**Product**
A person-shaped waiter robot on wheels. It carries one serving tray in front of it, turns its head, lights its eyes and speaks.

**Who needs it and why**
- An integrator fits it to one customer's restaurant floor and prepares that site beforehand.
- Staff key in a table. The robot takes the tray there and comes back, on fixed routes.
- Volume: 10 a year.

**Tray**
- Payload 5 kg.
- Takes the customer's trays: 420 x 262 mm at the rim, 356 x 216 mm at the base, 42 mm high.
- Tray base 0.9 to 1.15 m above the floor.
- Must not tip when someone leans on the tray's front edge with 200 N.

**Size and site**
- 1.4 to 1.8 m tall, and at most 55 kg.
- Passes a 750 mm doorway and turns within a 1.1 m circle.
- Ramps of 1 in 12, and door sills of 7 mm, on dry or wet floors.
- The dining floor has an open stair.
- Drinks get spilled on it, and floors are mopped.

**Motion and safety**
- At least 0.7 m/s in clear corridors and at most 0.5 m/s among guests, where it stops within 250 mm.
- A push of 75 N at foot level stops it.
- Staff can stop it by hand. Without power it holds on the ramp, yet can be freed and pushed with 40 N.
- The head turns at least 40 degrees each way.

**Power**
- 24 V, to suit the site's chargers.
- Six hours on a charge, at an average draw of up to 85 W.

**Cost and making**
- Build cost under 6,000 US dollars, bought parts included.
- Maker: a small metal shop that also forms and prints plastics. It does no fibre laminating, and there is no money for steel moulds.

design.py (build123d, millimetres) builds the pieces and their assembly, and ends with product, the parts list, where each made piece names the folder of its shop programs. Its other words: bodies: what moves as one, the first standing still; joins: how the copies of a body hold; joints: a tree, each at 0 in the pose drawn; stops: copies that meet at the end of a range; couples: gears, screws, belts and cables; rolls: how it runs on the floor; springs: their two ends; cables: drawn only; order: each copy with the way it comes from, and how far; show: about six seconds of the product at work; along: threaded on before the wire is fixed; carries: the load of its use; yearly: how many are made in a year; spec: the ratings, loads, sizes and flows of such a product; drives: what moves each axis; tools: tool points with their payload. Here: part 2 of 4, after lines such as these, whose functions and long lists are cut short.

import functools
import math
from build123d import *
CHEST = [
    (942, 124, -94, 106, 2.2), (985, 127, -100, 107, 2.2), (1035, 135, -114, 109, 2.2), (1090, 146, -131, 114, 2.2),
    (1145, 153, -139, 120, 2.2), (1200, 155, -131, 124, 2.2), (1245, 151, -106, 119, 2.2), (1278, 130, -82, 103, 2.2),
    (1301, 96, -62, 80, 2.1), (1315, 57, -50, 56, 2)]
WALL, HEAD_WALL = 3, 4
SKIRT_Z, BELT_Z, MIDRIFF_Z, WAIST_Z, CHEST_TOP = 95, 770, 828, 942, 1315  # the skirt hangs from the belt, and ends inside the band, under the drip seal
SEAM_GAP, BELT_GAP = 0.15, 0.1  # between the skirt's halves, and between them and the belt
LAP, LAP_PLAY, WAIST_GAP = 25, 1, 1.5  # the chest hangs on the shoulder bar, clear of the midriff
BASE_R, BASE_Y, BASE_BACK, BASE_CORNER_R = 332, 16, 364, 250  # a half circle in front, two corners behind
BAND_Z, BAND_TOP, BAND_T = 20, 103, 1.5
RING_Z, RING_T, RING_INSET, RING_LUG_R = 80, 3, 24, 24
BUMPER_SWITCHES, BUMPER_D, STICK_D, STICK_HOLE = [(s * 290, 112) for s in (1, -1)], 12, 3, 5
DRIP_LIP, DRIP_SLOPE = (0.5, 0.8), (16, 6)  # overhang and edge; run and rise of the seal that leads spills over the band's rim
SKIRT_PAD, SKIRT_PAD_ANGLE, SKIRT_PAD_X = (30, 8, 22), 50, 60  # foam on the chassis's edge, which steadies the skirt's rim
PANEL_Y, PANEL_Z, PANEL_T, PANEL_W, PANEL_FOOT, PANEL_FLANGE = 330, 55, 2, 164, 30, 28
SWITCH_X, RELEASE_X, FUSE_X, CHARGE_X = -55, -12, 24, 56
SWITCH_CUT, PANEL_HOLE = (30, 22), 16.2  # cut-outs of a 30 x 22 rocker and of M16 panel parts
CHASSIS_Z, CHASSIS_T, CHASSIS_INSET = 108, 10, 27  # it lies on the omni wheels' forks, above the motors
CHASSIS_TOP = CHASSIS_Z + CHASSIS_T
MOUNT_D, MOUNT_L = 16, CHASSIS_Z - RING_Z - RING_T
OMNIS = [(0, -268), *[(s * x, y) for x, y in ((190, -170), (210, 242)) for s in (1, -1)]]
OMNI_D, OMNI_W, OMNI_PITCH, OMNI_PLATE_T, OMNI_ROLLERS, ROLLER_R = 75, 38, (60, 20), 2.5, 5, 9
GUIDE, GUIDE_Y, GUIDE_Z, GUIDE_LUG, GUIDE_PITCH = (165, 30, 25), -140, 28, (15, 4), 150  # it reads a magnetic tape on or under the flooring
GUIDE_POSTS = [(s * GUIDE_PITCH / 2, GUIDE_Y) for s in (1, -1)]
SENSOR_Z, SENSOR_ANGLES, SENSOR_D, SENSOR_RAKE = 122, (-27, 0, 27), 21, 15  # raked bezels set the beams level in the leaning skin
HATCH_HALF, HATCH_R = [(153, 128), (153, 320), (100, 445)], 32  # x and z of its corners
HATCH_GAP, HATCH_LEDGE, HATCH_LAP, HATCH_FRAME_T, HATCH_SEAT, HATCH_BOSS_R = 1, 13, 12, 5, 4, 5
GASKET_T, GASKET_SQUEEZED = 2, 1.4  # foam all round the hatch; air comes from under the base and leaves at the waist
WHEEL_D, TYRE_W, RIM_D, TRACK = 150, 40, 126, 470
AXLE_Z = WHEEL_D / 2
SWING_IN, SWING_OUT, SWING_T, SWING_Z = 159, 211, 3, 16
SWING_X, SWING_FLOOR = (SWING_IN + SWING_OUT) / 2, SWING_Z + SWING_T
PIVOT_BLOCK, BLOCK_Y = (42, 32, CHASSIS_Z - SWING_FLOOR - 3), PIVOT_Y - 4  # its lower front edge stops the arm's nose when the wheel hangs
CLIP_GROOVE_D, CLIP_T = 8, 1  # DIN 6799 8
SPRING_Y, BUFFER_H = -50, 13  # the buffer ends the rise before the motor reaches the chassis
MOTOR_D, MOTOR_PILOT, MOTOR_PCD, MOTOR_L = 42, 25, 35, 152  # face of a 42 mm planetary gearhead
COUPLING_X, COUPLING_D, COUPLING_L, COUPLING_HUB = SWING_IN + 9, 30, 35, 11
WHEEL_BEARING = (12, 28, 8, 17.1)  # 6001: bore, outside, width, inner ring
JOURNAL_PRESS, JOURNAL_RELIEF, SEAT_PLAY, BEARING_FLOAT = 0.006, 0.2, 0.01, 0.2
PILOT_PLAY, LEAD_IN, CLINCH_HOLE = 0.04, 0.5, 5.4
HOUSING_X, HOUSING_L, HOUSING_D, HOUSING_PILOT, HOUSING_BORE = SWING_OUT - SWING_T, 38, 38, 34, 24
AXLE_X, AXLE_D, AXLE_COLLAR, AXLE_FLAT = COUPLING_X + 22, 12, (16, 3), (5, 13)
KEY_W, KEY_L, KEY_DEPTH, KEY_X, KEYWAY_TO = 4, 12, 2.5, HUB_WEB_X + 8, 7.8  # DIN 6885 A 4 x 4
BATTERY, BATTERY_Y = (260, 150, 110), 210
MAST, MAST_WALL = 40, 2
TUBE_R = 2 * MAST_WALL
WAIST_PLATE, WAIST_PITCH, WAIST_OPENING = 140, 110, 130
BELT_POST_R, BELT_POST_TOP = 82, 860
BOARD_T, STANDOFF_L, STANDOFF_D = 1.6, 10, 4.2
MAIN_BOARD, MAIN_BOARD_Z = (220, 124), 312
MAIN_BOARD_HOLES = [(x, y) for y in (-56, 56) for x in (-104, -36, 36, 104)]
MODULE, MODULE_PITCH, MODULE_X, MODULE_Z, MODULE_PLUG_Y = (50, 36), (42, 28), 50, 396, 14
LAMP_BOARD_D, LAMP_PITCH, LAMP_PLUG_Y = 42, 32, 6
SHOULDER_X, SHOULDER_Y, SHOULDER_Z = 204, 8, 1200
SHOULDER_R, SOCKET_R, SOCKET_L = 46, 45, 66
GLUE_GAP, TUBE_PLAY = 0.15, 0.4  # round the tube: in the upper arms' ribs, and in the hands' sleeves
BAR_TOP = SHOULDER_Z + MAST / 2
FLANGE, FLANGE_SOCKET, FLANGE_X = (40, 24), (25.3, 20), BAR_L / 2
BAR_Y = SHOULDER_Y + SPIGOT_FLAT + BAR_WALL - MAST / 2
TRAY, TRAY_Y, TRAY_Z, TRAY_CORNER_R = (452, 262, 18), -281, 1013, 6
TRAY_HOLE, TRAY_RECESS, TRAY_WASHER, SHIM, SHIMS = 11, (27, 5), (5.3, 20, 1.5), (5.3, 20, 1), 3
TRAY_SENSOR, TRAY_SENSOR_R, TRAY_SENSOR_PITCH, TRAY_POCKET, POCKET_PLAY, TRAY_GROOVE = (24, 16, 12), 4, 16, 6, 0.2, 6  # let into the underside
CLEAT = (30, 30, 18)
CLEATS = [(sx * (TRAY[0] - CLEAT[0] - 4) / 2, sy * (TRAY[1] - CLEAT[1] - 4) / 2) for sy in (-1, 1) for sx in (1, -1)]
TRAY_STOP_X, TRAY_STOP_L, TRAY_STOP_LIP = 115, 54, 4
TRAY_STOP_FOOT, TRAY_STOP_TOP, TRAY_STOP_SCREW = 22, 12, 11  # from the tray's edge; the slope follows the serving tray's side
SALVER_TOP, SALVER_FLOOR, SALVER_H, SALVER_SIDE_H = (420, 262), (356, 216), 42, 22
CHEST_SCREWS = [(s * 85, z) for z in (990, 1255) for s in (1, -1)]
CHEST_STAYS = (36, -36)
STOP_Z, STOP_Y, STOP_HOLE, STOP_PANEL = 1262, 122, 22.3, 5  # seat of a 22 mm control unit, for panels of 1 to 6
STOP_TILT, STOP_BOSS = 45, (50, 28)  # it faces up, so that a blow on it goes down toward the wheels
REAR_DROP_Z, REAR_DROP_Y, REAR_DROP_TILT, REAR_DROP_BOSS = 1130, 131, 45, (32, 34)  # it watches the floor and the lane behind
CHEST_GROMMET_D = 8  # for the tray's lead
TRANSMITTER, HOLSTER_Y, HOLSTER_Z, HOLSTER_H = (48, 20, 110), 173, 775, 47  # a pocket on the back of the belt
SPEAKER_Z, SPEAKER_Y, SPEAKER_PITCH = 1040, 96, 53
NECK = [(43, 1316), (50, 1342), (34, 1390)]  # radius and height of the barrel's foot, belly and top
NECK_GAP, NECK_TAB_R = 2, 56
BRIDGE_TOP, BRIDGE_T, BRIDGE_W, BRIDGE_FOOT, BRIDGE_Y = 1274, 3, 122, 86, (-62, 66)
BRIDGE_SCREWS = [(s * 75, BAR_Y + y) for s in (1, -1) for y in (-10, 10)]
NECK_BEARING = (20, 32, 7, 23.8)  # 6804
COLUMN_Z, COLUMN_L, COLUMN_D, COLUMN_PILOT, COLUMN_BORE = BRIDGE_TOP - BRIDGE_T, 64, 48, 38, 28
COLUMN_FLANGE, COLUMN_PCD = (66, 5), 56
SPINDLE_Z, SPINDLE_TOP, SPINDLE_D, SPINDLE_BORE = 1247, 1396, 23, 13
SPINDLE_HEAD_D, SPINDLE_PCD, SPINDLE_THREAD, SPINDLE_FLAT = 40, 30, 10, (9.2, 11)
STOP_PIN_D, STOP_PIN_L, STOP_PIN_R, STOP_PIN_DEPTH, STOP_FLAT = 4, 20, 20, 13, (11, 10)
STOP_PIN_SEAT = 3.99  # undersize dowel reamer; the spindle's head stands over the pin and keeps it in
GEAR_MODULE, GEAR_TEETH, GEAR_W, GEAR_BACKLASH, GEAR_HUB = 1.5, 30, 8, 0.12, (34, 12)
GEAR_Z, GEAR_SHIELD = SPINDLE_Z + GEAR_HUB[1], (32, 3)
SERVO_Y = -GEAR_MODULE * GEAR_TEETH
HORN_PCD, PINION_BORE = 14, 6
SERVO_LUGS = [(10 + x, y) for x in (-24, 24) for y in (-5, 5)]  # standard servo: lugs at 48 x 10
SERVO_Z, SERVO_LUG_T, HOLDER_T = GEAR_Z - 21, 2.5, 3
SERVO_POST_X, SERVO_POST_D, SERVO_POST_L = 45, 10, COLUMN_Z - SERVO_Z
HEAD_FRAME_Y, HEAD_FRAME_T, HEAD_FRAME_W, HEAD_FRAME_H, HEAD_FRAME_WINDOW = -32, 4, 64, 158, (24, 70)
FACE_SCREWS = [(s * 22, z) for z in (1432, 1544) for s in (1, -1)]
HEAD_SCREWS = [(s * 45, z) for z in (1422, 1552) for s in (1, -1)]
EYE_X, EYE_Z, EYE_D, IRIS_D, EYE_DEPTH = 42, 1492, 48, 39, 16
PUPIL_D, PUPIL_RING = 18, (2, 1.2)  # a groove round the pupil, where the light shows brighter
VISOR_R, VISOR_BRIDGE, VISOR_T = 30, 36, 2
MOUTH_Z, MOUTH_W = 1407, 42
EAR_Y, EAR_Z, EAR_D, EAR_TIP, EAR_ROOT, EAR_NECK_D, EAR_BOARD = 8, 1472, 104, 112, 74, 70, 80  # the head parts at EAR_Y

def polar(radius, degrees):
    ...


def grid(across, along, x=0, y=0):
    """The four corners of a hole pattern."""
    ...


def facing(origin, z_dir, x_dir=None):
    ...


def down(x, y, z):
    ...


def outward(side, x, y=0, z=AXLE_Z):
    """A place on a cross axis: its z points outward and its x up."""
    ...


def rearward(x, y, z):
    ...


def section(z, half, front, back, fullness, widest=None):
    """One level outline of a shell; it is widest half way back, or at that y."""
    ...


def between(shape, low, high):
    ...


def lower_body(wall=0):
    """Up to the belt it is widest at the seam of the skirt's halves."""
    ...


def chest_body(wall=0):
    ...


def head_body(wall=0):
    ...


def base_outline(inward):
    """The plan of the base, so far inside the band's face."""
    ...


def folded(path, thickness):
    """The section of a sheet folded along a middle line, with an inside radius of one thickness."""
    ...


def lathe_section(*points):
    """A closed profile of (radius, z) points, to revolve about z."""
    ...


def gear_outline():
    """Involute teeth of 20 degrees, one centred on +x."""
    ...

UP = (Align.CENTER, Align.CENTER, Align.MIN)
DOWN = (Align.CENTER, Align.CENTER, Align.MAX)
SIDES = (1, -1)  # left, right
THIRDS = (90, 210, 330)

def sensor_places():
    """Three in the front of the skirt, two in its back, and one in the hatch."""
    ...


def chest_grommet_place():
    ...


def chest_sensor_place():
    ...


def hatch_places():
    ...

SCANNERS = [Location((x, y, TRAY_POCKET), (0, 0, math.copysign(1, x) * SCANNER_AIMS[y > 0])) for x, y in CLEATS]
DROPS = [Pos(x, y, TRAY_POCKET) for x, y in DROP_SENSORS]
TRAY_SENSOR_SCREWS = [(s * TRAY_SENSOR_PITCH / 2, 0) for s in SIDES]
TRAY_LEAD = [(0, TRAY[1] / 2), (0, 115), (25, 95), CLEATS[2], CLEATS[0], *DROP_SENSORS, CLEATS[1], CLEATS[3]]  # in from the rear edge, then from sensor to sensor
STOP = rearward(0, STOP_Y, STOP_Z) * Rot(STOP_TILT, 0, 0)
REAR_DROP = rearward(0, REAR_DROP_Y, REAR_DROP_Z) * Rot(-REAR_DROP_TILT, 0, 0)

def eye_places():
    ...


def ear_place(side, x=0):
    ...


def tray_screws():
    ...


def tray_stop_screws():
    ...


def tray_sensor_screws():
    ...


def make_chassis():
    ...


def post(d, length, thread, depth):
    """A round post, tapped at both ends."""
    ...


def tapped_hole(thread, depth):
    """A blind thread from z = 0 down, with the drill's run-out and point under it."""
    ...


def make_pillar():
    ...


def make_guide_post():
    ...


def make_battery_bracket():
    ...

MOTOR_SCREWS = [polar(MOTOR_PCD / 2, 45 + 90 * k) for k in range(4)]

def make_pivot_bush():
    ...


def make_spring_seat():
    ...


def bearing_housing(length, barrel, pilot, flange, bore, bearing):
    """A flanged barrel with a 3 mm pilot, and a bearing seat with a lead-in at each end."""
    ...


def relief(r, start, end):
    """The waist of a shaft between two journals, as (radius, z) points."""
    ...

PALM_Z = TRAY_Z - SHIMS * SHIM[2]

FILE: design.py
def tray_pockets():
    with BuildSketch(mode=Mode.PRIVATE) as pocket:
        RectangleRounded(*TRAY_SENSOR[:2], TRAY_SENSOR_R)
        offset(amount=POCKET_PLAY)
    return [place * Pos(0, 0, -TRAY_POCKET) * pocket.face() for place in SCANNERS + DROPS]


def make_tray():
    with BuildPart() as part:
        with BuildSketch():
            RectangleRounded(*TRAY[:2], TRAY_CORNER_R)
        extrude(amount=TRAY[2])
        with Locations(*[(x, y - TRAY_Y, TRAY[2]) for x, y in tray_screws()]):
            CounterBoreHole(TRAY_HOLE / 2, TRAY_RECESS[0] / 2, TRAY_RECESS[1])
        with BuildSketch(Plane.XY.offset(TRAY_POCKET)):
            add(tray_pockets())
            for start, end in zip(TRAY_LEAD, TRAY_LEAD[1:]):
                run = Vector(end) - Vector(start)
                with Locations(Vector(start) + run / 2):
                    SlotCenterToCenter(run.length, TRAY_GROOVE, rotation=math.degrees(math.atan2(run.Y, run.X)))
        extrude(amount=-TRAY_POCKET, mode=Mode.SUBTRACT)
        with Locations(*[down(x, y, TRAY_POCKET) for x, y in tray_sensor_screws()]):
            Hole(2.1 / 2, depth=9)
        with Locations(*[down(x, y, TRAY_POCKET) for x, y in CLEATS]):
            CounterSinkHole(4.5 / 2, 8.2 / 2, counter_sink_angle=90)
        with Locations(*[down(x, y, 0) for x, y in tray_stop_screws()]):
            CounterSinkHole(3.4 / 2, 6.2 / 2, counter_sink_angle=90)
    return part.part


def make_tray_cleat():
    with BuildPart() as part:
        Box(*CLEAT, align=UP)
        with Locations(down(0, 0, 0)):
            Hole(2.8 / 2, depth=14)
    return part.part


TRAY_STOP_SECTION = [(-TRAY_STOP_FOOT, 0), (0, 0), (0, -TRAY[2]), (TRAY_STOP_LIP, -TRAY[2]), (TRAY_STOP_LIP, CLEAT[2]), (-TRAY_STOP_TOP, CLEAT[2])]


def make_tray_stop():
    """Rebated over the tray's edge; it keeps the serving tray from sliding forward or back."""
    with BuildPart() as part:
        with BuildSketch(Plane.YZ):
            Polygon(*TRAY_STOP_SECTION, align=None)
        extrude(amount=TRAY_STOP_L / 2, both=True)
        with Locations(down(0, -TRAY_STOP_SCREW, 0)):
            Hole(2.1 / 2, depth=13)
    return part.part


# ================================================================ skirt and torso
def skirt_half(way):
    """Formed from sheet; the seam is welded, filled and painted over"""
    with BuildPart(mode=Mode.PRIVATE) as part:
        add(between(lower_body(), SKIRT_Z, BELT_Z - BELT_GAP))
        add(between(lower_body(WALL), SKIRT_Z - 1, BELT_Z + 1), mode=Mode.SUBTRACT)
        split(bisect_by=Plane(origin=(0, BASE_Y + way * SEAM_GAP / 2, 0), z_dir=(0, way, 0)))
        with Locations(*sensor_places()[:-1]):
            Cylinder(SENSOR_D / 2, 20, mode=Mode.SUBTRACT)
    return part.part


def hatch_outline(grown):
    """Seen from behind, as (x, z)."""
    with BuildSketch(mode=Mode.PRIVATE) as outline:
        Polygon(*HATCH_HALF, *[(-x, z) for x, z in HATCH_HALF[::-1]], align=None)
        fillet(outline.vertices(), HATCH_R)
        offset(amount=grown)
    return outline.sketch


def behind_hatch(grown):
    """All that lies behind the skirt's seam within the hatch's outline."""
    return Solid.extrude(Plane.XZ.offset(-BASE_Y - 10) * hatch_outline(grown).face(), (0, BASE_BACK, 0))


def make_skirt_front():
    return skirt_half(-1)


def make_skirt_back():
    with BuildPart() as part:
        add(skirt_half(1))
        add(behind_hatch(HATCH_GAP), mode=Mode.SUBTRACT)
    return part.part


def make_hatch_frame():
    """Bonded inside the skirt all round, it makes the rebate for the hatch and its gasket."""
    with BuildPart(mode=Mode.PRIVATE) as rebate:
        add(behind_hatch(HATCH_GAP))
        add(lower_body(WALL + GASKET_SQUEEZED), mode=Mode.SUBTRACT)
    with BuildPart() as part:
        add(behind_hatch(HATCH_LAP))
        add(behind_hatch(-HATCH_LEDGE), mode=Mode.SUBTRACT)
        add(lower_body(WALL + GLUE_GAP), mode=Mode.INTERSECT)
        add(lower_body(WALL + HATCH_FRAME_T), mode=Mode.SUBTRACT)
        add(rebate.part, mode=Mode.SUBTRACT)
        with Locations(*[place * Pos(0, 0, -HATCH_SEAT) for place in hatch_places()]):
            Cylinder(HATCH_BOSS_R, 11, align=DOWN)
            Hole(5 / 2, depth=9)  # M4 inserts, in blind holes
    return part.part


def make_hatch_gasket():
    with BuildPart() as part:
        add(behind_hatch(0))
        add(behind_hatch(1 - HATCH_LEDGE), mode=Mode.SUBTRACT)
        add(lower_body(WALL + GASKET_SQUEEZED - GASKET_T), mode=Mode.INTERSECT)
        add(lower_body(WALL + GASKET_SQUEEZED), mode=Mode.SUBTRACT)
        with Locations(*hatch_places()):
            Hole(HATCH_BOSS_R + 0.3, depth=2 * HATCH_SEAT)
    return part.part


def make_drip_seal():
    """A wedge, bonded round the skirt, that lies on the band's rim and lets it slide."""
    (overhang, edge), (run, rise) = DRIP_LIP, DRIP_SLOPE
    with BuildPart() as part:
        for inward, z in ((-overhang, 0), (-overhang, edge), (run, rise)):
            with BuildSketch(Plane.XY.offset(BAND_TOP + z)):
                add(base_outline(inward))
        loft(ruled=True)
        add(lower_body(), mode=Mode.SUBTRACT)
    return part.part


def make_hatch():
    """Flush with the skirt."""
    with BuildPart() as part:
        add(behind_hatch(0))
        add(lower_body(), mode=Mode.INTERSECT)
        add(lower_body(WALL), mode=Mode.SUBTRACT)
        with Locations(*[place * Pos(0, 0, -HATCH_SEAT) for place in hatch_places()]):
            Cylinder(HATCH_BOSS_R, 2, align=UP)
        with Locations(*[place * Pos(0, 0, -0.2) for place in hatch_places()]):
            CounterSinkHole(4.5 / 2, 9 / 2, depth=HATCH_SEAT, counter_sink_angle=90)
        with Locations(sensor_places()[-1]):
            Cylinder(SENSOR_D / 2, 20, mode=Mode.SUBTRACT)
    return part.part


BELT_POSTS = [polar(BELT_POST_R, a) for a in THIRDS]


def make_belt():
    """The lap joint between skirt and torso: a floor on the waist plate, a spigot for each, three posts, and a drained pocket for the transmitter."""
    step, width, depth = MIDRIFF_Z - 2 * WALL, TRANSMITTER[0] + 1, TRANSMITTER[1] + 1
    with BuildPart() as part:
        add(between(lower_body(), BELT_Z, MIDRIFF_Z))
        with BuildSketch(Plane.XY.offset(HOLSTER_Z - WALL)):
            with Locations((0, HOLSTER_Y + depth / 2 + WALL)):
                RectangleRounded(width + 2 * WALL, 2 * depth, 7, align=(Align.CENTER, Align.MAX))
        extrude(amount=HOLSTER_H + WALL)
        with BuildSketch(Plane.XY.offset(HOLSTER_Z)):
            with Locations((0, HOLSTER_Y)):
                RectangleRounded(width, depth, 4)
        extrude(amount=HOLSTER_H, mode=Mode.SUBTRACT)
        with Locations((0, HOLSTER_Y, HOLSTER_Z)):
            Hole(4, depth=WALL)
        add(between(lower_body(WALL + LAP_PLAY), MIDRIFF_Z - 1, MIDRIFF_Z + LAP))
        add(between(lower_body(WALL + GLUE_GAP), BELT_Z - LAP, BELT_Z + 1))
        add(between(lower_body(2 * WALL + GLUE_GAP), BELT_Z - LAP - 1, BELT_Z), mode=Mode.SUBTRACT)
        add(between(lower_body(WALL), BELT_Z + WALL, step), mode=Mode.SUBTRACT)
        add(between(lower_body(2 * WALL + LAP_PLAY), step - 1, MIDRIFF_Z + LAP + 1), mode=Mode.SUBTRACT)
        with Locations(*[(x, y, BELT_Z) for x, y in BELT_POSTS]):
            Cone(12, 8, BELT_POST_TOP - BELT_Z, align=UP)
        with Locations(*[(x, y, BELT_POST_TOP) for x, y in BELT_POSTS]):
            Hole(6 / 2, depth=14)  # M5 inserts
        with Locations((0, 0, BELT_Z + WALL)):
            Hole(WAIST_OPENING / 2, depth=WALL)
            with Locations(*grid(WAIST_PITCH, WAIST_PITCH)):
                Hole(5.5 / 2, depth=WALL)
    return part.part


def make_midriff():
    collar = lambda inward, z: Face(section(z, CHEST[0][1] - inward, CHEST[0][2] + inward, CHEST[0][3] - inward, CHEST[0][4]))
    with BuildPart() as part:
        add(between(lower_body(), MIDRIFF_Z, WAIST_Z))
        add(between(lower_body(WALL), MIDRIFF_Z - 1, BELT_POST_TOP), mode=Mode.SUBTRACT)
        add(between(lower_body(WALL), BELT_POST_TOP + WALL, WAIST_Z - WALL), mode=Mode.SUBTRACT)
        extrude(collar(WALL + LAP_PLAY, WAIST_Z), amount=LAP, dir=(0, 0, 1))  # the chest closes round it
        extrude(collar(2 * WALL + LAP_PLAY, WAIST_Z - 2 * WALL), amount=2 * LAP, dir=(0, 0, 1), mode=Mode.SUBTRACT)
        with Locations((0, 0, BELT_POST_TOP + WALL)):
            Hole(WAIST_OPENING / 2, depth=WALL)
            with Locations(*BELT_POSTS):
                Hole(5.5 / 2, depth=WALL)
    return part.part


BOSS_D, BOSS_FLOOR = 15, 6
SPEAKER_SCREWS = grid(SPEAKER_PITCH, SPEAKER_PITCH, 0, SPEAKER_Z)


@functools.cache
def chest_shell():
    """The chest before it is parted; its bosses are what the room inside leaves standing."""
    with BuildPart(mode=Mode.PRIVATE) as room:
        add(between(chest_body(WALL), WAIST_Z - 1, CHEST_TOP - WALL))
        with Locations(*[rearward(x, 0, z) for x, z in CHEST_SCREWS]):
            Cylinder(BOSS_D / 2, 400, mode=Mode.SUBTRACT)
        with Locations(*[rearward(x, BAR_Y - MAST / 2, SHOULDER_Z) for x in CHEST_STAYS]):
            Cylinder(BOSS_D / 2, 200, align=DOWN, mode=Mode.SUBTRACT)
        with Locations(*[rearward(x, SPEAKER_Y, z) for x, z in SPEAKER_SCREWS]):
            Cylinder(4, 50, align=UP, mode=Mode.SUBTRACT)
    with BuildPart(mode=Mode.PRIVATE) as part:
        add(between(chest_body(), WAIST_Z + WAIST_GAP, CHEST_TOP + 1))
        add(room.part, mode=Mode.SUBTRACT)
        with Locations((0, 0, CHEST_TOP)):
            Hole(NECK[0][0] + 1.5, depth=10)
        with Locations(*[outward(s, FLANGE_X, SHOULDER_Y, SHOULDER_Z) for s in SIDES]):
            Cylinder(SOCKET_R + 2, 100, align=UP, mode=Mode.SUBTRACT)
    return part.part


def make_chest_front():
    with BuildPart() as part:
        add(chest_shell())
        split(bisect_by=Plane(rearward(0, SHOULDER_Y, 0)), keep=Keep.BOTTOM)
        with Locations(*[rearward(x, SHOULDER_Y, z) for x, z in CHEST_SCREWS], *[rearward(x, BAR_Y - MAST / 2, SHOULDER_Z) for x in CHEST_STAYS]):
            Hole(5 / 2, depth=12)  # M4 inserts
        with Locations(chest_sensor_place() * Pos(0, 0, 2)):
            CounterBoreHole(SENSOR_D / 2, SENSOR_D / 2 + 2, 2, depth=10)
        with Locations(chest_grommet_place()):
            Hole(CHEST_GROMMET_D / 2, depth=2 * WALL)
    return part.part


def make_chest_back():
    """It comes off for service, and carries the stop button, the rear drop sensor and the speaker."""
    with BuildPart() as part:
        add(chest_shell())
        split(bisect_by=Plane(rearward(0, SHOULDER_Y, 0)), keep=Keep.TOP)
        with Locations(*[rearward(x, BASE_BACK, z) for x, z in CHEST_SCREWS]):
            CounterBoreHole(4.5 / 2, 4.5, BASE_BACK - SHOULDER_Y - BOSS_FLOOR)
        for seat, (d, depth), hole, panel in ((STOP, STOP_BOSS, STOP_HOLE, STOP_PANEL), (REAR_DROP, REAR_DROP_BOSS, SENSOR_D, WALL)):
            with Locations(seat):
                Cylinder(d / 2, depth, align=DOWN)
                Hole(hole / 2, depth=depth)
            with Locations(seat * Pos(0, 0, -panel)):
                Cylinder(d / 2 - WALL, depth, align=DOWN, mode=Mode.SUBTRACT)
        with Locations(*[facing((x, SPEAKER_Y, z), (0, -1, 0)) for x, z in SPEAKER_SCREWS]):
            Hole(2.3 / 2, depth=8)
        with Locations(*[rearward(0, SPEAKER_Y, SPEAKER_Z + z) for z in (-16, -8, 0, 8, 16)]):
            Box(40, 3, 30, align=UP, mode=Mode.SUBTRACT)
    return part.part


# ================================================================ neck
BRIDGE_HALF = [(BRIDGE_FOOT, BRIDGE_T / 2), ((BRIDGE_W - BRIDGE_T) / 2, BRIDGE_T / 2), ((BRIDGE_W - BRIDGE_T) / 2, BRIDGE_TOP - BAR_TOP - BRIDGE_T / 2)]
BRIDGE_PATH = BRIDGE_HALF + [(-x, z) for x, z in BRIDGE_HALF[::-1]]
COLUMN_SCREWS = [polar(COLUMN_PCD / 2, 45 + 90 * k) for k in range(4)]
NECK_SCREWS = [polar(NECK_TAB_R, a) for a in THIRDS]
SERVO_POSTS = [(s * SERVO_POST_X, SERVO_Y) for s in SIDES]


def make_neck_bridge():
    height, (front, back), near, far = BRIDGE_TOP - BAR_TOP, BRIDGE_Y, BAR_Y - MAST / 2, BAR_Y + MAST / 2
    with BuildPart() as part:
        extrude(Plane.XZ * folded(BRIDGE_PATH, BRIDGE_T), amount=100, both=True)
        with BuildSketch(Plane.YZ):
            Polygon((near, 0), (far, 0), (far, 16), (back, height - 18), (back, height), (front, height), (front, height - 18), (near, 16), align=None)
        extrude(amount=100, both=True, mode=Mode.INTERSECT)
        with BuildSketch():
            for spots, d in (([(0, 0)], COLUMN_PILOT + 0.2), (COLUMN_SCREWS + NECK_SCREWS, 3), (SERVO_POSTS + BRIDGE_SCREWS, 4.5)):
                with Locations(*spots):
                    Circle(d / 2)
        extrude(amount=height, mode=Mode.SUBTRACT)
    return part.part


def make_neck_column():
    with BuildPart() as part:
        add(bearing_housing(COLUMN_L, COLUMN_D, COLUMN_PILOT, COLUMN_FLANGE, COLUMN_BORE, NECK_BEARING))
        with Locations(*COLUMN_SCREWS):
            Hole(3.4 / 2)
        with Locations((0, STOP_PIN_R, COLUMN_L)):
            Hole(STOP_PIN_SEAT / 2, depth=STOP_PIN_DEPTH + 1)
    return part.part


SPINDLE_L, SPINDLE_SHOULDER = SPINDLE_TOP - SPINDLE_Z, COLUMN_Z + COLUMN_L - SPINDLE_Z
SPINDLE_SCREWS = [polar(SPINDLE_PCD / 2, a) for a in THIRDS]
SPINDLE_R, GEAR_BORE, SPINDLE_JOURNAL = (NECK_BEARING[0] + JOURNAL_PRESS) / 2, NECK_BEARING[0], COLUMN_Z - SPINDLE_Z
SPINDLE_SLIP_R = (GEAR_BORE - PILOT_PLAY) / 2
SPINDLE_RELIEF = relief(SPINDLE_R, SPINDLE_JOURNAL + NECK_BEARING[2], SPINDLE_SHOULDER - NECK_BEARING[2])
SPINDLE_END = [(SPINDLE_SLIP_R - 0.6, 0), (SPINDLE_SLIP_R, 0.6), (SPINDLE_SLIP_R, SPINDLE_JOURNAL), (SPINDLE_R, SPINDLE_JOURNAL + 0.5)]
SPINDLE_HEAD = [(SPINDLE_R, SPINDLE_SHOULDER), (SPINDLE_D / 2, SPINDLE_SHOULDER), (SPINDLE_D / 2, SPINDLE_SHOULDER + 1),
                (SPINDLE_HEAD_D / 2, SPINDLE_SHOULDER + 1), (SPINDLE_HEAD_D / 2, SPINDLE_L)]


def make_neck_spindle():
    """Hollow, with chamfered mouths, for the head's cable."""
    r = SPINDLE_BORE / 2
    with BuildPart() as part:
        revolve(lathe_section((r, 1), (r + 1, 0), *SPINDLE_END, *SPINDLE_RELIEF, *SPINDLE_HEAD, (r + 1, SPINDLE_L), (r, SPINDLE_L - 1)), Axis.Z)
        with Locations((0, SPINDLE_FLAT[0], 0)):  # for the gear's set screw
            Box(SPINDLE_D, 4, SPINDLE_FLAT[1], align=(Align.CENTER, Align.MIN, Align.MIN), mode=Mode.SUBTRACT)
        with Locations(*[(x, y, SPINDLE_L) for x, y in SPINDLE_SCREWS]):
            add(tapped_hole(4, SPINDLE_THREAD), mode=Mode.SUBTRACT)
        with Locations((0, STOP_FLAT[0], SPINDLE_SHOULDER)):
            Box(SPINDLE_HEAD_D, SPINDLE_HEAD_D, STOP_FLAT[1], align=(Align.CENTER, Align.MIN, Align.MIN), mode=Mode.SUBTRACT)
    return part.part


def make_head_gear():
    with BuildPart() as part:
        Cylinder(GEAR_HUB[0] / 2, GEAR_HUB[1], align=UP)
        extrude(Pos(0, 0, GEAR_HUB[1]) * gear_outline(), amount=GEAR_W, dir=(0, 0, 1))
        Cylinder(GEAR_SHIELD[0] / 2, GEAR_HUB[1] + GEAR_W + GEAR_SHIELD[1], align=UP)  # closes the lower bearing's seat
        Cylinder(SPINDLE_D / 2, COLUMN_Z - SPINDLE_Z, align=UP)  # bears on the lower bearing's inner ring
        Hole(GEAR_BORE / 2)
        with Locations(rearward(0, GEAR_HUB[0], GEAR_HUB[1] / 2)):
            Hole(4 / 2, depth=GEAR_HUB[0])
    return part.part


HORN_SCREWS = [polar(HORN_PCD / 2, 90 * k) for k in range(4)]


def make_servo_gear():
    with BuildPart() as part:
        extrude(gear_outline(), amount=GEAR_W, dir=(0, 0, 1))
        Hole(PINION_BORE / 2)
        with Locations(*HORN_SCREWS):
            Hole(3.4 / 2)
    return part.part


def make_servo_holder():
    with BuildPart() as part:
        with BuildSketch():
            RectangleRounded(2 * SERVO_POST_X + 16, 32, 5)
            with Locations((10, 0)):
                RectangleRounded(41, 21, 1, mode=Mode.SUBTRACT)
            for spots, d in ((SERVO_LUGS, 3), ([(x, 0) for x, _ in SERVO_POSTS], 4.5)):
                with Locations(*spots):
                    Circle(d / 2, mode=Mode.SUBTRACT)
        extrude(amount=HOLDER_T)
    return part.part


def make_servo_post():
    return post(SERVO_POST_D, SERVO_POST_L, 4, 10)


def neck_body(outward_by):
    points = [(r + outward_by, z) for r, z in NECK]
    with BuildPart(mode=Mode.PRIVATE) as part:
        with BuildSketch(Plane.XZ):
            with BuildLine():
                ThreePointArc(*points)
                Polyline(points[2], (0, points[2][1]), (0, BRIDGE_TOP), (points[0][0], BRIDGE_TOP), points[0])
            make_face()
        revolve(axis=Axis.Z)
    return part.part


NECK_TAB_T = 5


def make_neck():
    with BuildPart() as part:
        add(neck_body(0))
        with BuildSketch(Plane.XY.offset(BRIDGE_TOP)):
            with PolarLocations(NECK_TAB_R - 10, 3, start_angle=THIRDS[0]):
                SlotCenterToCenter(20, 14)
            with Locations(*NECK_SCREWS):
                Circle(3.6 / 2, mode=Mode.SUBTRACT)
        extrude(amount=NECK_TAB_T)
        add(neck_body(-WALL), mode=Mode.SUBTRACT)
    return part.part


# ================================================================ head
HEAD_FRAME_PATH = [(24, HEAD_FRAME_T / 2), (HEAD_FRAME_Y + HEAD_FRAME_T / 2, HEAD_FRAME_T / 2), (HEAD_FRAME_Y + HEAD_FRAME_T / 2, HEAD_FRAME_H)]


def make_head_frame():
    with BuildPart() as part:
        extrude(Plane.YZ * folded(HEAD_FRAME_PATH, HEAD_FRAME_T), amount=HEAD_FRAME_W / 2, both=True)
        with BuildSketch():
            Circle(SPINDLE_BORE / 2 + 3)  # its edge stands back from the cable
            with Locations(*SPINDLE_SCREWS):
                Circle(4.5 / 2)
        extrude(amount=HEAD_FRAME_T, mode=Mode.SUBTRACT)
        with BuildSketch(Plane.XZ):
            with Locations((0, EYE_Z - SPINDLE_TOP)):
                RectangleRounded(*HEAD_FRAME_WINDOW, 8)
            with Locations(*[(x, z - SPINDLE_TOP) for x, z in FACE_SCREWS]):
                Circle(4.5 / 2)
        extrude(amount=50, mode=Mode.SUBTRACT)
    return part.part


def goggles(grown):
    """The visor's outline, drawn forward through the face: two circles and a waisted bridge."""
    r, waist = VISOR_R + grown, VISOR_BRIDGE / 2 + grown
    hollow = (EYE_X ** 2 + waist ** 2 - r ** 2) / (2 * (r - waist))  # touches both circles
    t = r / (r + hollow)
    x, z = EYE_X * (1 - t), (waist + hollow) * t
    with BuildPart(mode=Mode.PRIVATE) as part:
        with BuildSketch(Plane(origin=(0, -45, EYE_Z), x_dir=(1, 0, 0), z_dir=(0, -1, 0))):
            with BuildLine():
                for s in SIDES:
                    ThreePointArc((s * x, z), (s * (EYE_X + r), 0), (s * x, -z))
                    ThreePointArc((x, s * z), (0, s * waist), (-x, s * z))
            make_face()
        extrude(amount=80)
    return part.part


@functools.cache
def head_shell():
    """The head before it is parted, with its bosses and the two collars that hold the ears."""
    with BuildPart(mode=Mode.PRIVATE) as room:
        add(head_body(HEAD_WALL))
        with Locations(*[rearward(x, 0, z) for x, z in HEAD_SCREWS]):
            Cylinder(7, 300, mode=Mode.SUBTRACT)
        with Locations(*[rearward(x, HEAD_FRAME_Y, z) for x, z in FACE_SCREWS]):
            Cylinder(6, 100, align=DOWN, mode=Mode.SUBTRACT)
        with Locations(*[ear_place(s, EAR_ROOT - 4) for s in SIDES]):
            Cylinder(EAR_D / 2 + 4, 40, align=UP, mode=Mode.SUBTRACT)
    with BuildPart(mode=Mode.PRIVATE) as part:
        add(head_body())
        add(room.part, mode=Mode.SUBTRACT)
        add(neck_body(NECK_GAP).rotate(Axis.Z, 70), mode=Mode.SUBTRACT)
        with Locations(*[ear_place(s, EAR_ROOT + 40) * Rot(0, 0, 50) for s in SIDES]):
            CounterBoreHole(EAR_NECK_D / 2 + 0.3, EAR_D / 2 + 0.4, 40, depth=46)
    return part.part


def make_face_shell():
    with BuildPart(mode=Mode.PRIVATE) as recesses:
        add(goggles(0.3))
        with BuildSketch(Plane(origin=(0, -60, MOUTH_Z), x_dir=(1, 0, 0), z_dir=(0, -1, 0))):  # the smile
            SlotArc(Edge.make_three_point_arc((-MOUTH_W / 2, 1), (0, -3), (MOUTH_W / 2, 1)), 5)
        extrude(amount=60)
        add(head_body(VISOR_T), mode=Mode.SUBTRACT)
    with BuildPart() as part:
        add(head_shell())
        split(bisect_by=Plane(rearward(0, EAR_Y, 0)), keep=Keep.BOTTOM)
        add(recesses.part, mode=Mode.SUBTRACT)
        add(goggles(-3), mode=Mode.SUBTRACT)
        with Locations(*[rearward(x, EAR_Y, z) for x, z in HEAD_SCREWS], *[rearward(x, HEAD_FRAME_Y, z) for x, z in FACE_SCREWS]):
            Hole(5 / 2, depth=12)  # M4 inserts
    return part.part


def make_head_back():
    with BuildPart() as part:
        add(head_shell())
        split(bisect_by=Plane(rearward(0, EAR_Y, 0)), keep=Keep.TOP)
        with Locations(*[rearward(x, 120, z) for x, z in HEAD_SCREWS]):
            CounterBoreHole(4.5 / 2, 4.5, 120 - EAR_Y - BOSS_FLOOR)
    return part.part


def make_visor():
    with BuildPart() as part:
        add(goggles(0))
        add(head_body(), mode=Mode.INTERSECT)
        add(head_body(VISOR_T - 0.1), mode=Mode.SUBTRACT)
        with Locations(*eye_places()):
            Cylinder(EYE_D / 2 + 0.2, 20, mode=Mode.SUBTRACT)
    return part.part


LAMP_SCREWS = [(s * LAMP_PITCH / 2, 0) for s in SIDES]
EYE_RIM, IRIS_SEAT = -2, -5  # below the visor's crown


def make_eye_ring():
    """A light guide round the iris, with two bosses for the lamp board."""
    r, bore = EYE_D / 2, IRIS_D / 2 + 0.2
    with BuildPart() as part:
        revolve(lathe_section((bore, EYE_RIM), (r, EYE_RIM), (r, -EYE_DEPTH), (bore - 2, -EYE_DEPTH), (bore - 2, IRIS_SEAT), (bore, IRIS_SEAT)), Axis.Z)
        with Locations(*[(x, y, -EYE_DEPTH) for x, y in LAMP_SCREWS]):
            Cylinder(3.5, EYE_DEPTH + IRIS_SEAT - 1, align=UP)
            Cylinder(2.3 / 2, 8.5, align=UP, mode=Mode.SUBTRACT)
    return part.part


def make_iris():
    r = IRIS_D / 2
    with BuildPart() as part:
        with BuildSketch(Plane.XZ):
            with BuildLine():
                RadiusArc((0, 0), (r, EYE_RIM), 100)
                Polyline((r, EYE_RIM), (r, IRIS_SEAT), (0, IRIS_SEAT), (0, 0))
            make_face()
            with Locations((PUPIL_D / 2, 0)):
                Rectangle(*PUPIL_RING, align=(Align.MIN, Align.MAX), mode=Mode.SUBTRACT)
        revolve(axis=Axis.Z)
    return part.part

def make_ear():
    """A thin, translucent pod; its groove is caught between the halves of the head, and bonded to the front one."""
    r, neck, groove = EAR_D / 2, EAR_NECK_D / 2, EAR_ROOT - 4.3
    with BuildPart() as part:
        with BuildSketch(Plane.XZ):
            with BuildLine():
                for wall in (0, 2):
                    ThreePointArc((r - wall, 94), (r - 7 - wall, 105 - wall / 2), (28, EAR_TIP - wall))
                Polyline((28, EAR_TIP), (0, EAR_TIP), (0, EAR_TIP - 2), (28, EAR_TIP - 2))
                Polyline((r, 94), (r, EAR_ROOT), (neck, EAR_ROOT), (neck, groove), (neck + 3, groove), (neck + 3, groove - 2),
                         (neck - 2, groove - 2), (neck - 2, EAR_ROOT + 2), (r - 2, EAR_ROOT + 2), (r - 2, 94))
            make_face()
        revolve(axis=Axis.Z)
        with Locations(*[(x, y, EAR_BOARD) for x, y in LAMP_SCREWS]):
            Cylinder(3.5, EAR_TIP - EAR_BOARD - 1, align=UP)
            Cylinder(2.3 / 2, 10, align=UP, mode=Mode.SUBTRACT)
    return part.part


# ================================================================ boards
def make_main_board():
    with BuildPart() as part:
        with BuildSketch():
            Rectangle(*MAIN_BOARD)
            with Locations(*MAIN_BOARD_HOLES):
                Circle(3.2 / 2, mode=Mode.SUBTRACT)
        extrude(amount=BOARD_T)
    return part.part


def make_lamp_board():
    with BuildPart() as part:
        Cylinder(LAMP_BOARD_D / 2, BOARD_T, align=UP)
        with Locations(*LAMP_SCREWS):
            Hole(3.2 / 2)
    return part.part


# ================================================================ bought parts
CAP_HEAD = {3: (5.5, 2.5), 4: (7, 3), 5: (8.5, 4), 6: (10, 5), 8: (13, 6)}  # ISO 4762: head, key


def turned(*points):
    with BuildPart() as part:
        revolve(lathe_section(*points), Axis.Z)
    return part.part


def screw(d, length, head, key):
    """head: (radius, z) points from the shank outward and up; key: across the flats of its socket."""
    with BuildPart() as part:
        revolve(lathe_section((0, -length), (0.39 * d, -length), (d / 2, 0.12 * d - length), *head, (0, head[-1][1])), Axis.Z)
        with BuildSketch(Plane.XY.offset(head[-1][1])):
            RegularPolygon(key / 2, 6, major_radius=False)
        extrude(amount=-0.4 * d, mode=Mode.SUBTRACT)
    return part.part


@functools.cache
def make_cap_screw(d, length):
    r, key = CAP_HEAD[d][0] / 2, CAP_HEAD[d][1]
    return screw(d, length, [(d / 2, 0), (r, 0), (r, 0.9 * d), (r - 0.09 * d, d)], key)


@functools.cache
def make_button_screw(d, length):
    return screw(d, length, [(d / 2, 0), (0.95 * d, 0), (0.95 * d, 0.08 * d), (0.8 * d, 0.3 * d), (0.42 * d, 0.55 * d)], 0.6 * d)


def make_countersunk_screw(d, length):
    return screw(d, length, [(d / 2, -0.62 * d), (1.12 * d, 0)], 0.6 * d)


def make_set_screw(d, length):
    return screw(d, length, [(d / 2, 0)], d / 2)


def make_tapping_screw():
    return turned((0, -9.5), (0.3, -9.5), (1.45, -7.2), (1.45, 0), (2.75, 0), (2.75, 1.4), (1.8, 2.4), (0, 2.4))


def make_wood_screw(d, length):
    return turned((0, -length), (0.15, -length), (d / 2, 1.2 * d - length), (d / 2, -d / 2), (d, 0), (0, 0))


def make_ring(bore, outside, height):
    with BuildPart() as part:
        Cylinder(outside / 2, height, align=UP)
        Hole(bore / 2)
    return part.part


def make_nut(d, flats, height):
    with BuildPart() as part:
        with BuildSketch():
            RegularPolygon(flats / 2, 6, major_radius=False)
        extrude(amount=height)
        Hole(d / 2)
    return part.part


def make_lock_nut(d, flats, hexagon, height):
    with BuildPart() as part:
        Cylinder(0.45 * flats, height, align=UP)
        add(make_nut(d, flats, hexagon))
        Hole(d / 2)
    return part.part


def make_insert(d, length):
    return turned((d / 2, 0), (d / 2 + 0.5, 0), (d / 2 + 0.5, -length), (d / 2, -length))


def make_clinch_nut():
    return turned((2, -0.9), (CLINCH_HOLE / 2, -0.9), (CLINCH_HOLE / 2, 0), (3.95, 0), (3.95, 2), (2, 2))


def make_dowel(d, length):
    r = d / 2 + 0.005  # m6
    return turned((0, 0), (r - 0.3, 0), (r, 0.3), (r, length - 0.3), (r - 0.3, length), (0, length))


def make_clip():
    with BuildPart() as part:
        Cylinder(8, CLIP_T, align=UP)
        Hole(CLIP_GROOVE_D / 2)
        Box(10, 7, 4, align=(Align.MIN, Align.CENTER, Align.CENTER), mode=Mode.SUBTRACT)
    return part.part


def make_inner_ring(bearing):
    return make_ring(bearing[0], bearing[3], bearing[2])


def make_outer_ring(bearing):
    return make_ring(bearing[3] + 0.5, bearing[1], bearing[2])


def make_key():
    with BuildPart() as part:
        with BuildSketch(Plane.YZ):
            SlotOverall(KEY_L, KEY_W, rotation=90)
        extrude(amount=KEY_W)
    return part.part


def make_omni_fork():
    axle, half = OMNI_D / 2 - CHASSIS_Z, OMNI_PITCH[1] / 2 + 7
    with BuildPart() as part:
        with BuildSketch(Plane.YZ):
            Polygon((-half, 0), (-9, axle), (9, axle), (half, 0), align=None)
            with Locations((0, axle)):
                Circle(9)
        extrude(amount=OMNI_W / 2 + 3, both=True)
        Box(OMNI_W + 1, 2 * half, CHASSIS_Z, align=DOWN, mode=Mode.SUBTRACT)
        with BuildSketch():
            RectangleRounded(OMNI_PITCH[0] + 14, 2 * half, 6)
            with Locations(*grid(*OMNI_PITCH)):
                Circle(5.5 / 2, mode=Mode.SUBTRACT)
        extrude(amount=-OMNI_PLATE_T)
        with Locations((0, 0, axle)):
            Cylinder(3, OMNI_W + 9, rotation=(0, 90, 0))
    return part.part


def make_omni_wheel():
    r = OMNI_D / 2
    pin, (rim, half) = r - ROLLER_R, polar(r, 100 / OMNI_ROLLERS)
    with BuildPart(mode=Mode.PRIVATE) as roller:
        with BuildSketch():
            with BuildLine():
                ThreePointArc((rim, -half), (r, 0), (rim, half))
                Polyline((rim, half), (pin, half), (pin, -half), (rim, -half))
            make_face()
        revolve(axis=Axis((pin, 0, 0), (0, 1, 0)))
        Box(pin + 3, 2 * half + 5, 6, align=(Align.MIN, Align.CENTER, Align.CENTER))
    with BuildPart() as part:
        Cylinder(pin - ROLLER_R - 2, OMNI_W - 4)
        Cylinder(9, OMNI_W + 0.8)
        for s in SIDES:
            with Locations((0, 0, s * OMNI_W / 4)), PolarLocations(0, OMNI_ROLLERS, start_angle=90 + 90 * s):
                add(roller.part)
        Hole(3.03)
    return part.part


def make_tyre():
    with BuildPart() as part:
        Cylinder(WHEEL_D / 2, TYRE_W)
        fillet(part.edges().filter_by(GeomType.CIRCLE), 6)
        Hole(RIM_D / 2)
    return part.part


MOTOR_LEADS, ENCODER_LEADS = -125, 8 - MOTOR_L  # where the leads leave the brake's case and the encoder's cap
LEVER_PIVOT, LEVER_ARM, LEVER_W, LEVER_RANGE, SHEATH_STOP = 15, 25, 8, 15, -97  # the brake's hand release hangs under its case
RELEASE_TRAVEL = 6.5


def make_gearmotor():
    """Gearhead, motor, brake and encoder, behind the mounting face."""
    r, pilot = MOTOR_D / 2, (MOTOR_PILOT - PILOT_PLAY) / 2
    with BuildPart() as part:
        revolve(lathe_section((4.03, 2), (pilot - 0.3, 2), (pilot, 1.7), (pilot, 0), (r, 0), (r, -45.9), (r - 2, -45.9), (r - 2, -48), (r - 0.3, -48),
                              (r - 0.3, -113), (r - 1, -113), (r - 1, -137), (r - 2, -137), (r - 2, -MOTOR_L), (0, -MOTOR_L),
                              (0, -14), (6, -14), (6, -10), (4.03, -10)), Axis.Z)
        with Locations(*MOTOR_SCREWS):
            Hole(4 / 2, depth=6)
        with Locations((-LEVER_PIVOT, 0, MOTOR_LEADS)):
            Box(14, LEVER_W + 0.2, 9, mode=Mode.SUBTRACT)
            Cylinder(2.03, LEVER_W + 6.2, rotation=(90, 0, 0), mode=Mode.SUBTRACT)
        with Locations((-LEVER_PIVOT, 0, SHEATH_STOP)):
            Box(LEVER_ARM + 5, 10, 3, align=(Align.MAX, Align.CENTER, Align.MAX))
        with Locations((-LEVER_PIVOT - LEVER_ARM, 0, SHEATH_STOP)):
            Hole(1.25, depth=3)
    return part.part


def make_brake_lever():
    with BuildPart() as part:
        Box(LEVER_ARM + 4, LEVER_W, 3, align=(Align.MAX, Align.CENTER, Align.CENTER))
        Cylinder(2, LEVER_W + 6, rotation=(90, 0, 0))
    return part.part


RELEASE_L, RELEASE_ROD = 45, 30


def make_release_body():
    end, stop = -RELEASE_ROD, RELEASE_TRAVEL + 3 - RELEASE_ROD
    return turned((4, -RELEASE_L), (7, -RELEASE_L), (7, -10), (8, -10), (8, 0), (10, 0), (10, 2), (3.05, 2), (3.05, stop), (5.1, stop), (5.1, end), (4, end))


def make_release_knob():
    return turned((0, -RELEASE_ROD), (5, -RELEASE_ROD), (5, 3 - RELEASE_ROD), (3, 3 - RELEASE_ROD), (3, 11), (12, 14), (12, 18), (10, 20), (0, 20))


def make_gearmotor_shaft():
    with BuildPart() as part:
        revolve(lathe_section((0, -13.9), (5.9, -13.9), (5.9, -10.1), (4, -10.1), (4, 21.5), (3.5, 22), (0, 22)), Axis.Z)
        with Locations((3, 0, 8)):
            Box(2, 8, 14, align=(Align.MIN, Align.CENTER, Align.MIN), mode=Mode.SUBTRACT)
    return part.part


def coupling_sectors(first, step, half):
    return [Face(Wire.make_polygon([(0, 0), polar(COUPLING_D, a - half), polar(COUPLING_D, a + half)])) for a in range(first, 360, step)]


def make_coupling_hub(bore, first_jaw):
    with BuildPart() as part:
        with BuildSketch(Plane.XY.offset(COUPLING_HUB)):
            add(coupling_sectors(first_jaw, 120, 18))
            Circle(COUPLING_D / 2, mode=Mode.INTERSECT)
            Circle(8.5, mode=Mode.SUBTRACT)
        extrude(amount=COUPLING_L - 2 * COUPLING_HUB - 1)
        Cylinder(COUPLING_D / 2, COUPLING_HUB, align=UP)
        Hole(bore / 2)
        with Locations(facing((COUPLING_D / 2, 0, COUPLING_HUB / 2), (1, 0, 0))):
            Hole(4 / 2, depth=COUPLING_D / 2)
    return part.part


def make_coupling_spider():
    with BuildPart() as part:
        with BuildSketch():
            add(coupling_sectors(30, 60, 12))
            Circle(COUPLING_D / 2, mode=Mode.INTERSECT)
            Circle(8.3)
            Circle(6.3, mode=Mode.SUBTRACT)
        extrude(amount=COUPLING_L - 2 * COUPLING_HUB)
    return part.part


def make_buffer():
    return turned((0, -7), (2.5, -7), (2.5, 0), (8, 0), (8, BUFFER_H), (0, BUFFER_H))


def make_band_mount():
    r = MOUNT_D / 2
    return turned((0, 7), (2.5, 7), (2.5, 0), (r, 0), (r, MOUNT_L), (2.5, MOUNT_L), (2.5, MOUNT_L + 10), (0, MOUNT_L + 10))


def make_grommet(d):
    r = d / 2
    return turned((r - 2, -8), (r - 0.5, -8), (r, -7), (r, 0), (r + 2, 0), (r + 2, 1.5), (r - 2, 1.5))


TERMINAL_X, TERMINAL_Z, TERMINAL_L = 8, 88, 12


def make_battery():
    """With a handle, and a keyed two-pole socket toward the hatch."""
    with BuildPart() as part:
        Box(*BATTERY, align=UP)
        fillet(part.edges().filter_by(Axis.Z), 6)
        with Locations(rearward(0, BATTERY[1] / 2, TERMINAL_Z)):
            Box(4 * TERMINAL_X + 4, 16, TERMINAL_L, align=UP)
        with BuildSketch(Plane.YZ):
            with Locations((0, BATTERY[2])):
                RectangleRounded(110, 56, 12)
                RectangleRounded(98, 44, 6, mode=Mode.SUBTRACT)
        extrude(amount=10, both=True)
    return part.part


def make_pad(size):
    with BuildPart() as part:
        Box(*size, align=DOWN)
    return part.part


def make_main_switch():
    w, h = SWITCH_CUT
    with BuildPart() as part:
        Box(w + 3, h + 3, 2, align=UP)
        Box(w - 0.2, h - 0.2, 20, align=DOWN)
        with BuildSketch(Plane.XZ):
            Polygon((-12, 2), (12, 2), (12, 3), (0, 4), (-12, 7), align=None)
            for s in SIDES:  # the catches behind the panel
                Polygon(*[(s * 14, -PANEL_T), (s * 15.5, -PANEL_T), (s * 14, -10)][::-s], align=None)
        extrude(amount=8, both=True)
        with Locations((6, 0, -20), (-6, 0, -20)):
            Box(0.8, 6.3, 8, align=DOWN)
    return part.part


PANEL_PART_L, FUSE_BOX, DIODE = 32, (20, 30, 22), (28, 28, 11)


def make_fuse_holder():
    """A lidded box with a lug for its screw; both leads leave its inboard side."""
    with BuildPart() as part:
        Box(14, 14, 3, align=UP)
        Hole(5.5 / 2)
        with Locations((0, -7, 0)):
            Box(*FUSE_BOX, align=(Align.CENTER, Align.MAX, Align.MIN))
    return part.part


def make_charge_diode():
    with BuildPart() as part:
        Box(*DIODE, align=UP)
        Hole(5.5 / 2)
        with Locations(*[(s * 10, 0, DIODE[2]) for s in SIDES]):
            Box(0.8, 6.3, 10, align=UP)
    return part.part


def make_socket_cap():
    return turned((7.75, 2), (10, 2), (10, 9), (0, 9), (0, 6), (7.75, 6))


def make_charge_fuse():
    return turned((0, -PANEL_PART_L), (6, -PANEL_PART_L), (6, -10), (8, -10), (8, 0), (10, 0), (10, 2), (7, 2), (6.5, 7), (0, 7))


def make_charge_socket():
    return turned((0, -18), (6, -18), (6, -10), (8, -10), (8, 0), (9.5, 0), (9.5, 2), (8, 2), (8, 6), (6.5, 6), (6.5, -3), (0, -3))


SENSOR_L = 20


def make_range_sensor(rake=0):
    """It looks along z; its bezel and its catches lie on a wall that is raked so far."""
    r, wall = SENSOR_D / 2, Rot(rake, 0, 0)
    with BuildPart() as part:
        revolve(lathe_section((0, -SENSOR_L), (r - 1, -SENSOR_L), (r - 0.05, 1 - SENSOR_L), (r - 0.05, r), (0, r)), Axis.Z)
        split(bisect_by=Plane(wall).offset(1), keep=Keep.BOTTOM)
        with Locations(wall * Pos(0, 0, 0.1)):
            Cone(r + 1.5, r + 1, 1.5, align=UP)
        with Locations((0, 0, -0.6)):
            Cylinder(7.5, r, align=UP, mode=Mode.SUBTRACT)
        with BuildSketch(Plane.XZ.rotated((rake, 0, 0))):
            for s in SIDES:  # the catches behind the shell's wall
                Polygon(*[(s * (r - 1.5), -WALL - 0.5), (s * (r + 0.5), -WALL - 0.5), (s * (r - 1.5), -15)][::-s], align=None)
        extrude(amount=2, both=True)
    return part.part


def make_tray_sensor(window):
    """It hangs by two screws in a pocket of the tray; window: the place of its glass."""
    with BuildPart() as part:
        with BuildSketch():
            RectangleRounded(*TRAY_SENSOR[:2], TRAY_SENSOR_R)
        extrude(amount=-TRAY_SENSOR[2])
        with Locations(*[down(x, y, -TRAY_SENSOR[2]) for x, y in TRAY_SENSOR_SCREWS]):
            CounterSinkHole(3.4 / 2, 6.2 / 2, counter_sink_angle=90)
        with Locations(window):
            Box(8, 4, 1, mode=Mode.SUBTRACT)
    return part.part


BUMPER_TOP, BUMPER_L = CHASSIS_TOP + 12, 28


def make_bumper_switch():
    """A threaded barrel; its sprung stick hangs through a hole in the band's ring."""
    r, tip = BUMPER_D / 2, RING_Z - 6 - BUMPER_TOP
    return turned((0, tip), (0.5, tip), (STICK_D / 2, tip + 2), (STICK_D / 2, -BUMPER_L), (r, -BUMPER_L), (r, -4), (r - 1, -4), (r - 1, 0), (0, 0))


def make_guide_sensor():
    length, depth, height = GUIDE
    with BuildPart() as part:
        Box(length - 2 * GUIDE_LUG[0], depth, height, align=DOWN)
        Box(length, depth, GUIDE_LUG[1], align=DOWN)
        with Locations(*[(x, 0) for x, _ in GUIDE_POSTS]):
            Hole(4.5 / 2)
    return part.part


def make_transmitter():
    """A thumb stick over six keys: table up and down, go, return, stop and restart."""
    width, depth, height = TRANSMITTER
    with BuildPart() as part:
        Box(*TRANSMITTER, align=UP)
        fillet(part.edges().filter_by(Axis.Z), 5)
        with Locations(rearward(0, depth / 2, height - 16)):
            Cylinder(8, 6, align=UP)
        with Locations(rearward(0, depth / 2, height - 43)), GridLocations(width / 4, 13, 3, 2):
            Cylinder(4, 1.5, align=UP)
    return part.part


def make_module(can):
    """A bought board with its shield or heat sink, and its sockets."""
    with BuildPart() as part:
        Box(*MODULE, BOARD_T, align=UP)
        with Locations(*grid(*MODULE_PITCH)):
            Hole(3.2 / 2)
        Box(*can, align=UP)
        with Locations((0, MODULE_PLUG_Y, 0), (0, -MODULE_PLUG_Y, 0)):
            Box(12, 6, 8, align=UP)
    return part.part


def make_servo_case():
    with BuildPart() as part:
        with Locations((10, 0, -27)):
            Box(40.2, 20, 38, align=UP)
        fillet(part.edges().filter_by(Axis.Z), 1.5)
        with Locations((10, 0, 0)):
            Box(54.5, 18, SERVO_LUG_T, align=UP)
        Cylinder(6.5, 13, align=UP)
        revolve(lathe_section((0, 5), (4, 5), (4, 8), (3.03, 8), (3.03, 13), (0, 13)), Axis.Z, mode=Mode.SUBTRACT)
        with Locations(*SERVO_LUGS):
            Hole(3.4 / 2)
    return part.part


def make_servo_horn():
    """The output shaft with its round horn."""
    top, pilot = GEAR_Z - SERVO_Z, PINION_BORE / 2 - 0.05
    with BuildPart() as part:
        revolve(lathe_section((0, 5.1), (3.9, 5.1), (3.9, 7.9), (3, 7.9), (3, 13.1), (4.5, 13.1), (4.5, top - 5), (10, top - 5), (10, top),
                              (pilot, top), (pilot, top + 2), (0, top + 2)), Axis.Z)
        with Locations(*[(x, y, top) for x, y in HORN_SCREWS]):
            Hole(3 / 2, depth=5)
    return part.part


STOP_L, SPEAKER_PLUG = 42, (0, 12, 32)


def make_stop_body():
    """Its two contacts end in one latching socket."""
    return turned((0, 6 - STOP_L), (5, 6 - STOP_L), (5, -STOP_L), (7, -STOP_L), (7, 8 - STOP_L), (10, 8 - STOP_L), (10, -18), (11, -18), (11, 0), (15, 0), (15, 7), (13, 9), (0, 9))


def make_stop_knob():
    return turned((0, 9), (9, 9), (9, 15), (20, 15), (20, 23), (17, 27), (0, 29))


def make_speaker():
    with BuildPart() as part:
        with BuildSketch():
            RectangleRounded(64, 64, 6)
            with Locations(*grid(SPEAKER_PITCH, SPEAKER_PITCH)):
                Circle(3.4 / 2, mode=Mode.SUBTRACT)
        extrude(amount=2)
        revolve(lathe_section((0, 2), (30, 2), (18, 14), (20, 14), (20, 26), (0, 26)), Axis.Z)
        revolve(lathe_section((0, 0), (28, 0), (10, 10), (0, 7)), Axis.Z, mode=Mode.SUBTRACT)
        with Locations(SPEAKER_PLUG):  # a keyed socket on the magnet's back
            Box(8, 6, 7, align=DOWN)
    return part.part


def make_cable_tie():
    with BuildPart() as part:
        with BuildSketch() as loop:
            Polygon((20, -20), (20, 20), (6, 35), (-6, 35), (-20, 20), (-20, -20), align=None)
            fillet(loop.vertices().sort_by(Axis.Y)[:2], TUBE_R)
            inside = loop.sketch
            offset(amount=1.2)
            add(inside, mode=Mode.SUBTRACT)
        extrude(amount=4.8)
    return part.part


def make_serving_tray():
    """A household tray: flared walls, raised ends and a slot for each hand."""
    def dish(wall):
        with BuildPart(mode=Mode.PRIVATE) as solid:
            for z, (w, h), r in ((wall, SALVER_FLOOR, 40), (SALVER_H + wall, SALVER_TOP, 55)):
                with BuildSketch(Plane.XY.offset(z)):
                    RectangleRounded(w - 2 * wall, h - 2 * wall, r - wall)
            loft()
        return solid.part

    with BuildPart() as part:
        add(dish(0))
        add(dish(2.5), mode=Mode.SUBTRACT)
        with BuildSketch(Plane.XZ) as dip:
            Polygon((-125, SALVER_SIDE_H), (125, SALVER_SIDE_H), (160, SALVER_H + 5), (-160, SALVER_H + 5), align=None)
            fillet(dip.vertices().group_by(Axis.Y)[0], 25)
        extrude(amount=SALVER_TOP[1], both=True, mode=Mode.SUBTRACT)
        with BuildSketch(Plane.YZ):
            with Locations((0, 27)):
                SlotOverall(90, 13)
        extrude(amount=SALVER_TOP[0], both=True, mode=Mode.SUBTRACT)
    return part.part


# ================================================================ assembly
def at(spots, z):
    return [Pos(x, y, z) for x, y in spots]


def under(spots, z):
    return [down(x, y, z) for x, y in spots]


def on(places, spots, z=0):
    return [place * Pos(x, y, z) for place in places for x, y in spots]


def across(x, y=0, z=AXLE_Z):
    return [outward(s, x, y, z) for s in SIDES]


FLIP = Rot(180, 0, 0)
BLOCKS = [Pos(s * SWING_X, BLOCK_Y, CHASSIS_Z) for s in SIDES]
SKIRT_PAD_Z = CHASSIS_Z + SKIRT_PAD[1] / 2
SKIRT_PADS = [*[Location((0, BASE_Y, 0), (0, 0, s * SKIRT_PAD_ANGLE)) * rearward(0, CHASSIS_INSET - BASE_R, SKIRT_PAD_Z) for s in SIDES],
              *[rearward(s * SKIRT_PAD_X, BASE_BACK - CHASSIS_INSET, SKIRT_PAD_Z) * FLIP for s in SIDES]]
SHOULDERS = [Pos(s * SHOULDER_X, SHOULDER_Y, SHOULDER_Z) for s in SIDES]
PANEL_PARTS = [rearward(x, PANEL_Y, PANEL_Z) for x in (FUSE_X, CHARGE_X, RELEASE_X)]
LEVER_X, LEVER_Z = SWING_IN + MOTOR_LEADS, AXLE_Z - LEVER_PIVOT
SERVO = Pos(0, SERVO_Y, SERVO_Z)
SPEAKER = facing((0, SPEAKER_Y, SPEAKER_Z), (0, -1, 0), (1, 0, 0))
LAMPS = [place * Pos(0, 0, -EYE_DEPTH - BOARD_T) for place in eye_places()] + [ear_place(s, EAR_BOARD - BOARD_T) for s in SIDES]

if __name__ == "__main__":
    cap, button = make_cap_screw, make_button_screw
    omni_fork, omni_wheel = make_omni_fork(), make_omni_wheel()
    pillar, bracket, seat, bush, buffer = make_pillar(), make_battery_bracket(), make_spring_seat(), make_pivot_bush(), make_buffer()
    clip, tapping, lamp_board, cleat = make_clip(), make_tapping_screw(), make_lamp_board(), make_tray_cleat()
    insert_m4, insert_m5, set_screw = make_insert(4, 8), make_insert(5, 10), make_set_screw(4, 10)
    wheel_bearings = [outward(s, x) for s in SIDES for x in (HOUSING_X, HOUSING_X + HOUSING_L - WHEEL_BEARING[2])]
    neck_bearings = [Pos(0, 0, z) for z in (COLUMN_Z, COLUMN_Z + COLUMN_L - NECK_BEARING[2])]
    coupling_screws = [Pos(s * x, 0, AXLE_Z + flat + 10) for s in SIDES
                       for x, flat in ((COUPLING_X + COUPLING_HUB / 2, 3), (COUPLING_X + COUPLING_L - COUPLING_HUB / 2, AXLE_FLAT[0]))]
    palms, recesses = at(tray_screws(), PALM_Z), at(tray_screws(), TRAY_Z + TRAY[2] - TRAY_RECESS[1])
    tray = Pos(0, TRAY_Y, TRAY_Z)
    assembly = Compound(children=[
        Pos(0, 0, CHASSIS_Z) * make_chassis(),  # Chassis-1
        *[p * omni_fork for p in at(OMNIS, CHASSIS_Z)],  # Omni fork
        *[outward(1, x, y, OMNI_D / 2) * omni_wheel for x, y in OMNIS],  # Omni wheel
        *[p * button(5, 10) for p in on(under(OMNIS, CHASSIS_Z - OMNI_PLATE_T), grid(*OMNI_PITCH))],  # Omni screw
        *[p * make_guide_post() for p in at(GUIDE_POSTS, GUIDE_Z + GUIDE[2])],  # Guide post
        Pos(0, GUIDE_Y, GUIDE_Z + GUIDE[2]) * make_guide_sensor(),  # Guide sensor-1
        *[p * cap(4, 20) for p in at(GUIDE_POSTS, CHASSIS_TOP)],  # Guide post screw
        *[p * cap(4, 12) for p in under(GUIDE_POSTS, GUIDE_Z + GUIDE[2] - GUIDE_LUG[1])],  # Guide screw
        *[p * make_bumper_switch() for p in at(BUMPER_SWITCHES, BUMPER_TOP)],  # Bumper switch
